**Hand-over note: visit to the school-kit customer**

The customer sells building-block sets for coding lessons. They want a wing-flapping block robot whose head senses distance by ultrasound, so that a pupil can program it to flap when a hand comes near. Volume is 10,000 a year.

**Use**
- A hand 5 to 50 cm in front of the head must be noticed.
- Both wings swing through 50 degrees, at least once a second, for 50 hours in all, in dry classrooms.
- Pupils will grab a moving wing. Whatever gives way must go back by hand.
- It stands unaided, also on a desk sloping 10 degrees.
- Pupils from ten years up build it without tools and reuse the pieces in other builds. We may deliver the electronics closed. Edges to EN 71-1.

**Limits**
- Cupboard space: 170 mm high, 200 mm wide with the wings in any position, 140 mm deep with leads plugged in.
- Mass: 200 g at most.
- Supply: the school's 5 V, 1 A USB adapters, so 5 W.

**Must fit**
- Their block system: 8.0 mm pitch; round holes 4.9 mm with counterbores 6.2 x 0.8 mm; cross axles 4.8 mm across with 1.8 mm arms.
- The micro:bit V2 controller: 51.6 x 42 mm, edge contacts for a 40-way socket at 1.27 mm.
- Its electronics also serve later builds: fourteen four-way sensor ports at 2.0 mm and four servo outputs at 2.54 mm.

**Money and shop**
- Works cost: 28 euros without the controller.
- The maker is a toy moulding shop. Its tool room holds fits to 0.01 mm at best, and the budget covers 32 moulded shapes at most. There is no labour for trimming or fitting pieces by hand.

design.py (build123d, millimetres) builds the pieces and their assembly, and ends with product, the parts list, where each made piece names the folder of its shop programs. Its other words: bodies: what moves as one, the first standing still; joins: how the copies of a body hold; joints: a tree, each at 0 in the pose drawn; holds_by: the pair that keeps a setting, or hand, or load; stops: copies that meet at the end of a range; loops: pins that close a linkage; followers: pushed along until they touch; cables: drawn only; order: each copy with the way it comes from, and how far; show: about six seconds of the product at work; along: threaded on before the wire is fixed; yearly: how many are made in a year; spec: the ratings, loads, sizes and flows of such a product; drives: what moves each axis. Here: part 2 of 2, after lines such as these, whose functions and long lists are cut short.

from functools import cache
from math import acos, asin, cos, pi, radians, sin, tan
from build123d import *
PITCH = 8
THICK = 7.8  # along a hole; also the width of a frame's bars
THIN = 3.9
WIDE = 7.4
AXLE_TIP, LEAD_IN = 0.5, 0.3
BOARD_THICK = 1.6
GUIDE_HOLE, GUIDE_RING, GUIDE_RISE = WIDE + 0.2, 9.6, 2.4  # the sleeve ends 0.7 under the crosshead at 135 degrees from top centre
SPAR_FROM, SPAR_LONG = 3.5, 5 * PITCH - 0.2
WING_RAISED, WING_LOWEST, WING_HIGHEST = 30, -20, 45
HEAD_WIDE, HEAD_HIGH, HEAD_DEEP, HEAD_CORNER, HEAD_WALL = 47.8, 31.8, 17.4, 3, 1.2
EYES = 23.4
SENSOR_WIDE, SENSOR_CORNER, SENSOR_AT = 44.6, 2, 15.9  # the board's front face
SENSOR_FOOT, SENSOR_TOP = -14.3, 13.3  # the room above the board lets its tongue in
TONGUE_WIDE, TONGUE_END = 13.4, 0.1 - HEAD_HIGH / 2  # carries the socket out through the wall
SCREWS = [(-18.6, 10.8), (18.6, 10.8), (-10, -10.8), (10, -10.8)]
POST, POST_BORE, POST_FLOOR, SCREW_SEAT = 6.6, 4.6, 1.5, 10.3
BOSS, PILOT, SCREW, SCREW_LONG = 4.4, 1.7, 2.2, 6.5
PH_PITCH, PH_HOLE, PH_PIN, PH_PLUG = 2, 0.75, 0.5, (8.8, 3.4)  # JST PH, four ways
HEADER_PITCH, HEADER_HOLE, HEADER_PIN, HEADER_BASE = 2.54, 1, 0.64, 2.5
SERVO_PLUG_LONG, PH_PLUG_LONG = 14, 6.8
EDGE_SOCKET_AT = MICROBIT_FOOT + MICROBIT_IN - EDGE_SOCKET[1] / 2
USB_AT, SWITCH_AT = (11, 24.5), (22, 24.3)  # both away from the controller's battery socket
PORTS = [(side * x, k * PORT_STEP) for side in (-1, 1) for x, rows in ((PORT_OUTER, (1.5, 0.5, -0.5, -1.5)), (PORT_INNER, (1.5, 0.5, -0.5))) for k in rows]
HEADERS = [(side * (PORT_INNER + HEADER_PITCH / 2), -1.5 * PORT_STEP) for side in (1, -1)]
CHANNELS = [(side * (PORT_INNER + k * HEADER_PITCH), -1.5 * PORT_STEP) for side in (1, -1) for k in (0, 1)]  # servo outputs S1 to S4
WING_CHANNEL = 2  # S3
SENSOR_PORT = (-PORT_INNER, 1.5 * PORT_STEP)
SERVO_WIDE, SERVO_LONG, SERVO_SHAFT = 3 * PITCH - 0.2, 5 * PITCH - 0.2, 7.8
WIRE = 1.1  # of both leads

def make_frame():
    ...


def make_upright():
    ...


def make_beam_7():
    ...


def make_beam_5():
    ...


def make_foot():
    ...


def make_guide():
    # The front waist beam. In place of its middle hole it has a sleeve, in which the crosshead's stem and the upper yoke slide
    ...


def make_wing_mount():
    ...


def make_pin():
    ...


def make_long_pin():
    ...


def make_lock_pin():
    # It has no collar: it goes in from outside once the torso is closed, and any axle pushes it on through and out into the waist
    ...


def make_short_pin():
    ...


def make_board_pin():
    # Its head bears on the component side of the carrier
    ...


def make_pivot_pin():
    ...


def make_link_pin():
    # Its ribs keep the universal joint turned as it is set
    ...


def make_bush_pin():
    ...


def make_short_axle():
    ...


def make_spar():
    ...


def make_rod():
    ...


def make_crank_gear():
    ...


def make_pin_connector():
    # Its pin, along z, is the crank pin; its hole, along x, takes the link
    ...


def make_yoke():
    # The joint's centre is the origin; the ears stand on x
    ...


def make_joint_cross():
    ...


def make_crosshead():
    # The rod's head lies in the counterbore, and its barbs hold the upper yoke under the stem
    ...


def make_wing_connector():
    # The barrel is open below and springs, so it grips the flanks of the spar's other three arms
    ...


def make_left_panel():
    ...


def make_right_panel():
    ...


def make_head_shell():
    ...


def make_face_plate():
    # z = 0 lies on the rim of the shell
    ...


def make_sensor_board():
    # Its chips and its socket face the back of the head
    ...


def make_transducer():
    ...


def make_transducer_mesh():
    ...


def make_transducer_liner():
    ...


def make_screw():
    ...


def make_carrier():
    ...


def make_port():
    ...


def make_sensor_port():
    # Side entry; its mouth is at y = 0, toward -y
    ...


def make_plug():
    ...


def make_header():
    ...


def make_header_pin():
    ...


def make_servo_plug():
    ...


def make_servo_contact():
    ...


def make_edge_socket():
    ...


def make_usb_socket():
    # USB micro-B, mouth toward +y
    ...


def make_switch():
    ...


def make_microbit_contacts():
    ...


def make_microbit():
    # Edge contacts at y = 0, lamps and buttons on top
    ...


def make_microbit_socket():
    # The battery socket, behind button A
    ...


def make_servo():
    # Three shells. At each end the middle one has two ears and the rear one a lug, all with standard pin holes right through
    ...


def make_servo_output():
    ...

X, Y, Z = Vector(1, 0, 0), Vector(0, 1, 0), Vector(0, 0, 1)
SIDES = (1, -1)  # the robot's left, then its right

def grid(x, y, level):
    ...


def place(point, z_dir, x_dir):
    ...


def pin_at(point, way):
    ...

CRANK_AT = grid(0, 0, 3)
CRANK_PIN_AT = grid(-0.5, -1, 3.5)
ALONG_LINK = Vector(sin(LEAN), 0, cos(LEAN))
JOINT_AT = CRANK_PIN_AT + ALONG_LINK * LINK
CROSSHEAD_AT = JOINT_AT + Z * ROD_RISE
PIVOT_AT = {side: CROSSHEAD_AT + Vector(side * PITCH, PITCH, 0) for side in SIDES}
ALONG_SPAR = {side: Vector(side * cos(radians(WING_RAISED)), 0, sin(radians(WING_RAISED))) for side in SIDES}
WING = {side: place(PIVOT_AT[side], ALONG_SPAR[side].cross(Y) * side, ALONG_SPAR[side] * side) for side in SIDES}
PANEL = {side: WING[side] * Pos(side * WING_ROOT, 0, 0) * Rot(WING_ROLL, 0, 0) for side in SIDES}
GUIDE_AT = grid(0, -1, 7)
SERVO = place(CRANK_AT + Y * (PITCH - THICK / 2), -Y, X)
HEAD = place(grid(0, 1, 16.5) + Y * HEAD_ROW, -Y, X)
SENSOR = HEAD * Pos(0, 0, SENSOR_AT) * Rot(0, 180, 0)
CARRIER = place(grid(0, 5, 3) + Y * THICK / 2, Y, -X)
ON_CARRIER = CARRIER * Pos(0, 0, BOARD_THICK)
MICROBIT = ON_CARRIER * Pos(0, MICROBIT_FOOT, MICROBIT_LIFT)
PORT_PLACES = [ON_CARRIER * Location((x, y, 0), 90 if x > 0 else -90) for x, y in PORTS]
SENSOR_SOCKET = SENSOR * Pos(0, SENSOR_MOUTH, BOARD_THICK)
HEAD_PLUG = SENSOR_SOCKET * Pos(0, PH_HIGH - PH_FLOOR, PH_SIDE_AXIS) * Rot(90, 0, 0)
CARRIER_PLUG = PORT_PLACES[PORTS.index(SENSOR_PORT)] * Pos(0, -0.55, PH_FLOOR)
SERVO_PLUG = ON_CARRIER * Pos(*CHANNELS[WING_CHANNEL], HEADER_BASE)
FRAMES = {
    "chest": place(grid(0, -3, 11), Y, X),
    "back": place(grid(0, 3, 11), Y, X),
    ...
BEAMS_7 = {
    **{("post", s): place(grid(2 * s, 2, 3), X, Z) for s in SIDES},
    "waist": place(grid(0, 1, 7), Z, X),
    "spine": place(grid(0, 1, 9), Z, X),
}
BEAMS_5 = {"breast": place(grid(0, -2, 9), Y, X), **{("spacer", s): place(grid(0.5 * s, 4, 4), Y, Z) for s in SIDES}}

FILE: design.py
COPY = {
    **{key: f"Frame-{k}" for k, key in enumerate(FRAMES, 1)},
    **{key: f"Beam 7-{k}" for k, key in enumerate(BEAMS_7, 1)},
    **{key: f"Beam 5-{k}" for k, key in enumerate(BEAMS_5, 1)},
    **{(key, s): f"{name}-{k}" for key, name in (("upright", "Upright"), ("foot", "Foot")) for k, s in enumerate(SIDES, 1)},
    "servo": "Servo-1", "head": "Head shell-1", "guide": "Guide-1", "carrier": "Carrier-1",
}

# Every pin: its set, the place of its collar, head or middle, the way it is pushed in, and the pieces that it holds in the order of its length
PINS = [
    *[(("servo", s), grid(1.5 * s, 2, 2), -X * s, ["servo", ("post", s)]) for s in SIDES],
    *[(("post", s), grid(2.5 * s, 2, 0), -X * s, [("post", s), ("leg", s)]) for s in SIDES],
    *[("leg tops", grid(3 * s, y, 6.5), -Z, [("leg", s), beam_above]) for s in SIDES for y, beam_above in ((-1, "guide"), (1, "waist"))],
    *[("waist", grid(2 * s, y, 7.5), -Z, [beam_below, "bottom"]) for s in SIDES for y, beam_below in ((-1, "guide"), (1, "waist"))],
    *[("chest", grid(3 * s, -2.5, level), -Y, ["chest", ("flank", s)]) for s in SIDES for level in (9, 13)],
    *[("spine", grid(3 * s, 1, 8.5), -Z, [("flank", s), "spine"]) for s in SIDES],
    *[("back", grid(3 * s, 2.5, level), -Y, [("flank", s), "back"]) for s in SIDES for level in (9, 13)],
    *[("bottom", grid(2 * s, y, 8.5), -Z, ["bottom", wall]) for s in SIDES for y, wall in ((-3, "chest"), (3, "back"))],
    *[("top", grid(2 * s, y, 13.5), -Z, [wall, "top"]) for s in SIDES for y, wall in ((-3, "chest"), (3, "back"))],
    *[(("upright", s), grid(3.5 * s, 2, level), -X * s, [("leg", s), ("upright", s)]) for s in SIDES for level in (2, 4)],
    *[(("foot", s), grid(3.5 * s, -2, level), -X * s, [("leg", s), ("foot", s)]) for s in SIDES for level in (0, 2)],
    *[("neck", grid(2 * s, 1, 14.5), -Z, ["top", "head"]) for s in SIDES],
    *[("rack", grid(0, 5, level), X, [("rack", 1), ("rack", -1)]) for level in (1, 5)],
]
LONG_PINS = [
    *[(("post", s), grid(2.5 * s, 2, 6), -X * s, ["servo", ("post", s), ("leg", s)]) for s in SIDES],
    *[(("upright", s), grid(3.5 * s, 2, level), -X * s, [deck, ("flank", s), ("upright", s)]) for s in SIDES for level, deck in ((8, "bottom"), (14, "top"))],
    *[("spacer", grid(0.5 * s, 4.5, level), -Y, ["servo", ("spacer", s), ("rack", s)]) for s in SIDES for level in (2, 6)],
]
LOCK_PINS = [(("lock", s), grid(2.5 * s, -2, 8), -X * s, ["bottom", ("flank", s)]) for s in SIDES]
BUSH_PINS = [("breast", grid(s, -3, 9) - Y * THICK / 2, Y, ["breast", "chest"]) for s in SIDES]
BOARD_PINS = [("carrier", grid(4.5 * s, 5, level) + Y * (THICK / 2 + BOARD_THICK), -Y, [("rack", s), "carrier"]) for s in SIDES for level in (0, 6)]
PIN_LISTS = {"Pin": PINS, "Long pin": LONG_PINS, "Lock pin": LOCK_PINS, "Bush pin": BUSH_PINS, "Board pin": BOARD_PINS}
ALL_PINS = [(f"{name}-{k}", *row) for name, rows in PIN_LISTS.items() for k, row in enumerate(rows, 1)]


def pinned(rows, piece):
    return [pin_at(point, way) * piece for _, point, way, _ in rows]


if __name__ == "__main__":
    frame, upright, beam_7, beam_5, foot = make_frame(), make_upright(), make_beam_7(), make_beam_5(), make_foot()
    short_pin, pivot_pin, short_axle, yoke = make_short_pin(), make_pivot_pin(), make_short_axle(), make_yoke()
    connector, spar, mount = make_wing_connector(), make_spar(), make_wing_mount()
    transducer, mesh, liner, screw = make_transducer(), make_transducer_mesh(), make_transducer_liner(), make_screw()
    port, plug, header, header_pin, contact = make_port(), make_plug(), make_header(), make_header_pin(), make_servo_contact()
    eyes = [HEAD * Pos(s * EYES / 2, 0, SENSOR_AT) for s in SIDES]
    assembly = Compound(children=[
        *[at * frame for at in FRAMES.values()],  # Frame
        *[place(grid(4 * s, 2, 7), X, Z) * upright for s in SIDES],  # Upright
        *[at * beam_7 for at in BEAMS_7.values()],  # Beam 7
        *[at * beam_5 for at in BEAMS_5.values()],  # Beam 5
        *[place(grid(4 * s, -2, 0), -X, -Y) * foot for s in SIDES],  # Foot
        place(GUIDE_AT, Z, X) * make_guide(),  # Guide-1
        *pinned(PINS, make_pin()),  # Pin
        *pinned(LONG_PINS, make_long_pin()),  # Long pin
        *pinned(LOCK_PINS, make_lock_pin()),  # Lock pin
        *pinned(BUSH_PINS, make_bush_pin()),  # Bush pin
        *pinned(BOARD_PINS, make_board_pin()),  # Board pin
        SERVO * make_servo(),  # Servo-1
        SERVO * make_servo_output(),  # Servo output-1
        place(CRANK_AT - Y * THICK / 2, Y, X) * short_axle,  # Short axle-1
        place(CRANK_AT, Y, X) * make_crank_gear(),  # Crank gear-1
        place(CRANK_PIN_AT, Y, ALONG_LINK) * make_pin_connector(),  # Pin connector-1
        place(CRANK_PIN_AT + ALONG_LINK * PITCH / 2, -ALONG_LINK, Y.cross(ALONG_LINK)) * make_link_pin(),  # Link pin-1
        place(JOINT_AT, ALONG_LINK, Y) * yoke,  # Yoke-1
        place(JOINT_AT, -Z, X) * yoke,  # Yoke-2
        place(JOINT_AT, Z, X) * make_joint_cross(),  # Joint cross-1
        place(CROSSHEAD_AT + Z * WIDE / 2, -Z, Y) * make_rod(),  # Rod-1
        place(CROSSHEAD_AT, Z, X) * make_crosshead(),  # Crosshead-1
        *[place(PIVOT_AT[s] - Y * PITCH / 2, Y, X) * pivot_pin for s in SIDES],  # Pivot pin
        *[WING[s] * Rot(0, 0, 90 - 90 * s) * connector for s in SIDES],  # Wing connector
        *[WING[s] * Pos(s * SPAR_FROM, 0, 0) * Rot(0, 90 * s, 0) * spar for s in SIDES],  # Spar
        *[PANEL[s] * place((-s * THIN / 2, -PITCH, 0), X, Y) * mount for s in SIDES],  # Wing mount
        *[PANEL[s] * place((-s * THIN, -PITCH, 0), X * s, Y) * short_pin for s in SIDES],  # Short pin
        *[PANEL[s] * place((-s * THIN, -2 * PITCH, 0), X * s, Y) * short_axle for s in SIDES],  # Short axle
        PANEL[1] * make_left_panel(),  # Left panel-1
        PANEL[-1] * make_right_panel(),  # Right panel-1
        HEAD * make_head_shell(),  # Head shell-1
        HEAD * Pos(0, 0, HEAD_DEEP) * make_face_plate(),  # Face plate-1
        SENSOR * make_sensor_board(),  # Sensor board-1
        *[at * transducer for at in eyes],  # Transducer
        *[at * mesh for at in eyes],  # Transducer mesh
        *[at * liner for at in eyes],  # Transducer liner
        SENSOR_SOCKET * make_sensor_port(),  # Sensor port-1
        *[HEAD * Pos(x, y, SCREW_SEAT) * Rot(180, 0, 0) * screw for x, y in SCREWS],  # Screw
        CARRIER * make_carrier(),  # Carrier-1
        *[at * port for at in PORT_PLACES],  # Port
        *[ON_CARRIER * Pos(x, y, 0) * header for x, y in HEADERS],  # Servo header
        *[ON_CARRIER * Pos(x, y + k * HEADER_PITCH, 0) * header_pin for x, y in CHANNELS for k in (-1, 0, 1)],  # Header pin
        ON_CARRIER * Pos(0, EDGE_SOCKET_AT, 0) * make_edge_socket(),  # Edge socket-1
        ON_CARRIER * Location(USB_AT) * make_usb_socket(),  # USB socket-1
        ON_CARRIER * Location(SWITCH_AT) * make_switch(),  # Switch-1
        MICROBIT * make_microbit(),  # Microbit-1
        MICROBIT * make_microbit_contacts(),  # Microbit contacts-1
        MICROBIT * make_microbit_socket(),  # Microbit socket-1
        *[at * plug for at in (HEAD_PLUG, CARRIER_PLUG)],  # Plug
        SERVO_PLUG * make_servo_plug(),  # Servo plug-1
        *[SERVO_PLUG * Pos(0, k * HEADER_PITCH, 0) * contact for k in (-1, 0, 1)],  # Servo contact
    ])


# The product

WHITE, BLUE, BLACK, RED, LIME = "#f6f5ee plastic", "#2476d2 plastic", "black plastic", "#c8202c plastic", "#d3dc6a plastic"
LIGHT_GREY, DARK_GREY = "#bdbcbc plastic", "#6b6b6a plastic"
ABS, ACETAL = "ABS", "acetal (POM)"
SERVO_UNIT = "block servo 270 deg, 5 V 0.7 A, 0.15 N m, 24 x 24 x 40, with end lugs, potentiometer and lead"
MICROBIT_UNIT = "BBC micro:bit V2 controller, 3.3 V 0.3 W"
TRANSDUCER_UNIT = "ultrasonic transducer 40 kHz, 16 mm"
HEADER_UNIT, SERVO_PLUG_UNIT = "pin header 2 x 3, 2.54 mm, 3 A, through-hole reflow", "three-way servo plug, 2.54 mm, 3 A"


def made(folder, material, finish):
    return {"folder": folder, "material": material, "finish": finish}


def bought(name, material, finish, grams):
    return {"bought": name, "material": material, "finish": finish, "grams": grams}


def copies(name, count):
    return [f"{name}-{k}" for k in range(1, count + 1)]


def put(what, way=None, travel=10):
    names = [COPY.get(w, w) for w in (what if isinstance(what, list) else [what])]
    return {"put": names, **({"from": list(way), "travel": travel} if way else {})}


def push(pin_set, travel=18):
    rows = [row for row in ALL_PINS if row[1] == pin_set]
    return put([row[0] for row in rows], -rows[0][3], travel)


def group(name, *steps):
    return {"group": name, "steps": list(steps)}


def wing(side):
    k = SIDES.index(side) + 1
    return f"Wing connector-{k}", f"Spar-{k}", f"Wing mount-{k}", f"Short pin-{k}", f"Short axle-{k + 1}", "Left panel-1" if side > 0 else "Right panel-1"


def wing_joins(side):
    root, shaft, plate, peg, dowel, panel = wing(side)
    return [[shaft, root, "press"], [shaft, plate, "press"], [dowel, plate, "press"], [dowel, panel, "press"], [peg, plate, "press"], [peg, panel, "snap"]]


def wing_steps(side):
    """A wing is built on the bench. Its root goes in through the side window, behind its pivot pin, and is pushed forward onto it."""
    root, shaft, plate, peg, dowel, panel = wing(side)
    out = ALONG_SPAR[side]
    return [group(WING_NAMES[side], put(root), put(shaft, out, 12), put(plate, out), put(dowel, out), put(panel, out, 16), put(peg, -out, 12)),
            {"put": [f"@{WING_NAMES[side]}"], "path": [list(Y * PITCH), list(out * 5 * PITCH)]}]


def lead(count, start, start_step, way_points, end, end_step, colours):
    """Wires side by side: each point is its place, the direction there, and the step from one wire to the next."""
    points = [(*start, start_step), *way_points, (*end, end_step)]
    return [{"d": WIRE, "finish": colours[k], "through": [["frame", list(Vector(at) + Vector(step) * (k - (count - 1) / 2)), list(way)] for at, way, step in points]} for k in range(count)]


SOLDERED = [*copies("Port", len(PORTS)), *copies("Servo header", len(HEADERS)), *copies("Header pin", 3 * len(CHANNELS)), "Edge socket-1", "USB socket-1", "Switch-1"]
PASSING = ("Long pin", "Lock pin", "Bush pin", "Board pin")
WING_NAMES = {1: "left wing", -1: "right wing"}

product = {
    "name": "Wing-flapping block robot with an ultrasonic head",
    "yearly": 10000,
    "pieces": {
        "Frame": made("frame", ABS, WHITE),
        "Upright": made("upright", ABS, BLUE),
        "Beam 7": made("beam_7", ABS, BLUE),
        "Beam 5": made("beam_5", ABS, WHITE),
        "Foot": made("foot", ABS, WHITE),
        "Guide": made("guide", ABS, BLUE),
        "Pin": made("pin", ACETAL, BLACK),
        "Long pin": made("long_pin", ACETAL, BLUE),
        "Lock pin": made("lock_pin", ACETAL, BLACK),
        "Bush pin": made("bush_pin", ACETAL, RED),
        "Short pin": made("short_pin", ACETAL, BLUE),
        "Board pin": made("board_pin", ACETAL, LIME),
        "Link pin": made("link_pin", ACETAL, BLUE),
        "Pivot pin": made("pivot_pin", ACETAL, LIME),
        "Short axle": made("short_axle", ACETAL, RED),
        "Spar": made("spar", ACETAL, DARK_GREY),
        "Rod": made("rod", ACETAL, "#8f8e8e plastic"),
        "Crank gear": made("crank_gear", ACETAL, LIGHT_GREY),
        "Pin connector": made("pin_connector", ACETAL, LIGHT_GREY),
        "Yoke": made("yoke", ACETAL, LIGHT_GREY),
        "Joint cross": made("joint_cross", ACETAL, LIGHT_GREY),
        "Crosshead": made("crosshead", ACETAL, BLACK),
        "Wing connector": made("wing_connector", ABS, WHITE),
        "Wing mount": made("wing_mount", ABS, DARK_GREY),
        "Left panel": made("left_panel", ABS, BLUE),
        "Right panel": made("right_panel", ABS, BLUE),
        "Head shell": made("head_shell", ABS, BLUE),
        "Face plate": made("face_plate", ABS, WHITE),
        "Sensor board": made("sensor_board", "FR4", BLACK),
        "Carrier": made("carrier", "FR4", BLACK),
        "Servo": bought(SERVO_UNIT, ABS, "#9a9a9c plastic", 19),
        "Servo output": bought(SERVO_UNIT, ACETAL, LIGHT_GREY, 1),
        "Transducer": bought(TRANSDUCER_UNIT, "aluminium", "aluminium", 1.8),
        "Transducer mesh": bought(TRANSDUCER_UNIT, "stainless steel 304", "stainless steel", 0.1),
        "Transducer liner": bought(TRANSDUCER_UNIT, "PBT", BLACK, 0.2),
        "Screw": {"bought": f"TAPPING {SCREW}x{SCREW_LONG}"},
        "Sensor port": bought("JST S4B-PH-SM4 socket, 2 A", "PA6", WHITE, 0.4),
        "Port": bought("JST B4B-PH-K socket, 2 A", "PA6", WHITE, 0.25),
        "Plug": bought("JST PHR-4 plug, 2 A, crimped on the sensor lead", "PA6", WHITE, 0.2),
        "Servo header": bought(HEADER_UNIT, "PBT", "#e0c020 plastic", 0.08),
        "Header pin": bought(HEADER_UNIT, "brass C260", "gold", 0.04),
        "Servo plug": bought(SERVO_PLUG_UNIT, "PBT", BLACK, 0.2),
        "Servo contact": bought(SERVO_PLUG_UNIT, "phosphor bronze", "tin", 0.08),
        "Edge socket": bought("micro:bit edge socket, 40 ways, right angle, with two board locks, 1 A a contact", "PBT", BLACK, 7),
        "USB socket": bought("USB micro-B socket, 5 V 1.8 A", "stainless steel 304", "stainless steel", 0.3),
        "Switch": bought("slide switch SPDT, 6 V 0.3 A", "PA6", BLACK, 0.1),
        "Microbit": bought(MICROBIT_UNIT, "FR4", "black paint", 8.4),
        "Microbit contacts": bought(MICROBIT_UNIT, "copper", "gold", 0.2),
        "Microbit socket": bought(MICROBIT_UNIT, "PA6", WHITE, 0.4),
    },
    "bodies": {
        "frame": ["Frame-1"],
        "crank": ["Servo output-1", "Short axle-1", "Crank gear-1"],
        "link": ["Pin connector-1", "Link pin-1", "Yoke-1"],
        "rod": ["Joint cross-1", "Yoke-2", "Rod-1", "Crosshead-1", "Pivot pin-1", "Pivot pin-2"],
        **{WING_NAMES[s]: list(wing(s)) for s in SIDES},
    },
    "joins": [
        # Lips snap into the piece at each free end of a pin, and their ramps let go at a firm pull.
        # A piece that a pin passes through sits on its friction ribs, a light press of 5 N
        *[[name, COPY[key], "press" if k == 1 and name.startswith(PASSING) else "snap"] for name, _, _, _, held in ALL_PINS for k, key in enumerate(held)],
        ["Short axle-1", "Servo output-1", "press"], ["Short axle-1", "Crank gear-1", "press"],
        ["Link pin-1", "Pin connector-1", "snap"], ["Link pin-1", "Yoke-1", "snap"],
        ["Joint cross-1", "Yoke-2", "snap"], ["Rod-1", "Yoke-2", "snap"], ["Rod-1", "Crosshead-1", "press"],
        ["Pivot pin-1", "Crosshead-1", "press"], ["Pivot pin-2", "Crosshead-1", "press"],
        ["Joint cross-1", "Yoke-1", "snap"], ["Pin connector-1", "Crank gear-1", "snap"], ["Pivot pin-1", "Wing connector-1", "snap"], ["Pivot pin-2", "Wing connector-2", "snap"],
        *wing_joins(1), *wing_joins(-1),
        *[[name, "Sensor board-1", "solder"] for name in ("Transducer-1", "Transducer-2", "Sensor port-1")],
        *[[name, "Carrier-1", "solder"] for name in SOLDERED],
        ["Microbit-1", "Edge socket-1", "press"], ["Plug-1", "Sensor port-1", "press"],
        ["Plug-2", f"Port-{PORTS.index(SENSOR_PORT) + 1}", "press"], *[[f"Servo contact-{k}", f"Header pin-{3 * WING_CHANNEL + k}", "press"] for k in (1, 2, 3)],
    ],
    "joints": [
        # The range is the servo's, with top centre in its middle. The linkage clears all through it, but jams near bottom centre, so the link must sit in the top hole
        {"name": "crank", "type": "hinge", "on": "frame", "moves": "crank", "at": list(CRANK_AT), "axis": list(Y), "range": [-90, 180]},
        {"name": "crank pin", "type": "hinge", "on": "crank", "moves": "link", "at": list(CRANK_PIN_AT + Y * PITCH), "axis": list(Y)},
        {"name": "universal joint", "type": "hinge", "on": "link", "moves": "rod", "at": list(JOINT_AT), "axis": list(Y)},
        *[{"name": WING_NAMES[s], "type": "hinge", "on": "rod", "moves": WING_NAMES[s], "at": list(PIVOT_AT[s]), "axis": list(-Y * s), "range": [WING_LOWEST - WING_RAISED, WING_HIGHEST - WING_RAISED], "holds_by": "posed"} for s in SIDES],
    ],
    "stops": [{"joint": WING_NAMES[s], "at": WING_HIGHEST - WING_RAISED, "between": [wing(s)[0], "Crosshead-1"]} for s in SIDES],
    "loops": [{"between": ["frame", "rod"], "type": "slot", "at": list(GUIDE_AT + Z * z), "axis": list(Y), "along": list(Z)} for z in (LEAD_IN - THICK / 2, THICK / 2 + GUIDE_RISE - LEAD_IN)],
    # Each spar lies by its weight on the frames, which lever it up as the crosshead sinks: below level on the flank's outer edge, above on the bottom frame's inner edge
    "followers": [{"joint": WING_NAMES[s], "between": [wing(s)[1], COPY["flank", s], COPY["bottom"]], "toward": -1} for s in SIDES],
    "drives": [{"joint": "crank", "by": ["Servo-1", "Servo output-1"], "rated": 0.05, "peak": 0.15, "speed": 500, "brake": False}],
    # Rails. 5 V, 1 A from the USB socket, through the fuse and a transistor that the slide switch opens and shuts; switching off stops the drive.
    # 3.3 V, 0.3 A from the carrier's regulator, for the ports. The micro:bit takes it through a Schottky diode, so its own USB or battery feeds nothing back.
    # Servo (own driver and potentiometer, 0.7 A stalled): 5 V, ground and pulse P15, by its three-wire lead from output S3 of Servo header-2.
    # Distance sensor (15 mA): 3.3 V, ground, trigger P12 and echo P13, by the four-wire lead between the two plugs.
    # Both leads run over the top edge of the carrier and pass no moving joint
    "cables": [
        *lead(3, ((SERVO * Pos(SERVO_WIDE / 2 + 1, PITCH, -2.5 * PITCH)).position, X), Z * 1.2,
              [((22, 29, 47), (0.2, 0.1, 1), X * -1.2), ((29, 44, 63), (0.4, 1, 0), X * -1.2), ((38, 58, 47), (0.2, 0.3, -1), X * -1.2), ((44, 67, 20), -Z, X * -1.2), ((36, 68, 11.3), -X, Z * 2)],
              ((SERVO_PLUG * Pos(0, 0, SERVO_PLUG_LONG)).position, -Y), Z * HEADER_PITCH, ["brown rubber", "red rubber", "orange rubber"]),
        *lead(4, ((HEAD_PLUG * Pos(0, 0, PH_PLUG_LONG)).position, -Z), X * PH_PITCH,
              [((4, 12, 104), (0.3, 1, -0.6), X * 1.2), ((9, 30, 96), (0.3, 1, -0.6), X * 1.2), ((18, 52, 72), (0.3, 0.6, -1), X * 1.2), ((26, 63, 52), (0.3, 0, -1), (1, 0, 1))],
              ((CARRIER_PLUG * Pos(0, 0, PH_PLUG_LONG)).position, -Y), Z * PH_PITCH, ["white rubber"] * 4),
    ],
    "order": [
        # The servo is driven to mid-travel first, and the link goes into the gear's hole that is then nearest the top
        put(["Servo-1", "Servo output-1"]),
        *[step for s in SIDES for step in (push(("servo", s)), put(("post", s), X * s), push(("post", s)), put(("leg", s), X * s))],
        put("Short axle-1", -Y), put("Crank gear-1", -Y),
        group("link", put("Yoke-1"), put("Joint cross-1", ALONG_LINK), put("Yoke-2", Z), put("Link pin-1", -ALONG_LINK), put("Pin connector-1", -ALONG_LINK)),
        put("@link", -Y, 30),
        # The guide's sleeve takes the upper yoke and stands it upright; crosshead and rod follow while all is still open
        push("leg tops"), put(["guide", "waist"], Z, 14), push("waist"), put("bottom", Z), push("bottom"),
        group("crosshead", put("Crosshead-1"), put(["Pivot pin-1", "Pivot pin-2"], Y)),
        put("@crosshead", Z, 16), put("Rod-1", Z, 34),
        group("torso", put("chest"), push("chest"), put([("flank", 1), ("flank", -1)], Y), put("breast", Y), push("breast"), push("spine", 9), push("back"), put("back", Y)),
        put("@torso", Z, 24),
        *wing_steps(1), *wing_steps(-1),
        {"put": [COPY["spine"]], "path": [[0, 0, 9], [60, 0, 0]]},
        push("top"), put("top", Z),
        *[step for s in SIDES for step in (push(("lock", s)), push(("upright", s)), put(("upright", s), X * s), push(("foot", s)), put(("foot", s), X * s))],
        group("sensor", put("Sensor board-1"), put("Sensor port-1", Y), *[put([f"Transducer-{k}", f"Transducer mesh-{k}", f"Transducer liner-{k}"], -Y) for k in (1, 2)]),
        group("head", put("head"), {"put": ["@sensor"], "path": [[0, 0, SENSOR_FOOT - TONGUE_END - 0.3], [0, -15, 0]]}, put("Face plate-1", -Y, 20), put(copies("Screw", len(SCREWS)), Y, 20), put("Plug-1", -Z)),
        push("neck"), put("@head", Z),
        put([("spacer", 1), ("spacer", -1)], Y), push("spacer"),
        group("board", put("carrier"), put(SOLDERED, Y), put(["Microbit-1", "Microbit contacts-1", "Microbit socket-1"], Z, 45)),
        group("rack", put(("rack", 1)), push("rack"), put(("rack", -1), -X), put("@board", Y), push("carrier")),
        put("@rack", Y), put("Plug-2", Y), put(["Servo plug-1", *copies("Servo contact", 3)], Y),
    ],
    "show": [{"move": {"crank": angle}, "seconds": seconds} for angle, seconds in ((-90, 0.6), (45, 0.7), (-90, 0.7), (180, 1.4), (45, 0.7), (180, 0.7), (-90, 1.4))],
    "spec": {
        "grams": 175,
        "volts": 5, "watts": 5,
        "work": [{"drive": "crank", "by": "motor", "out": WING_NAMES[s], "travel": 50, "newtons": 5, "rated": 50} for s in SIDES],
    },
}
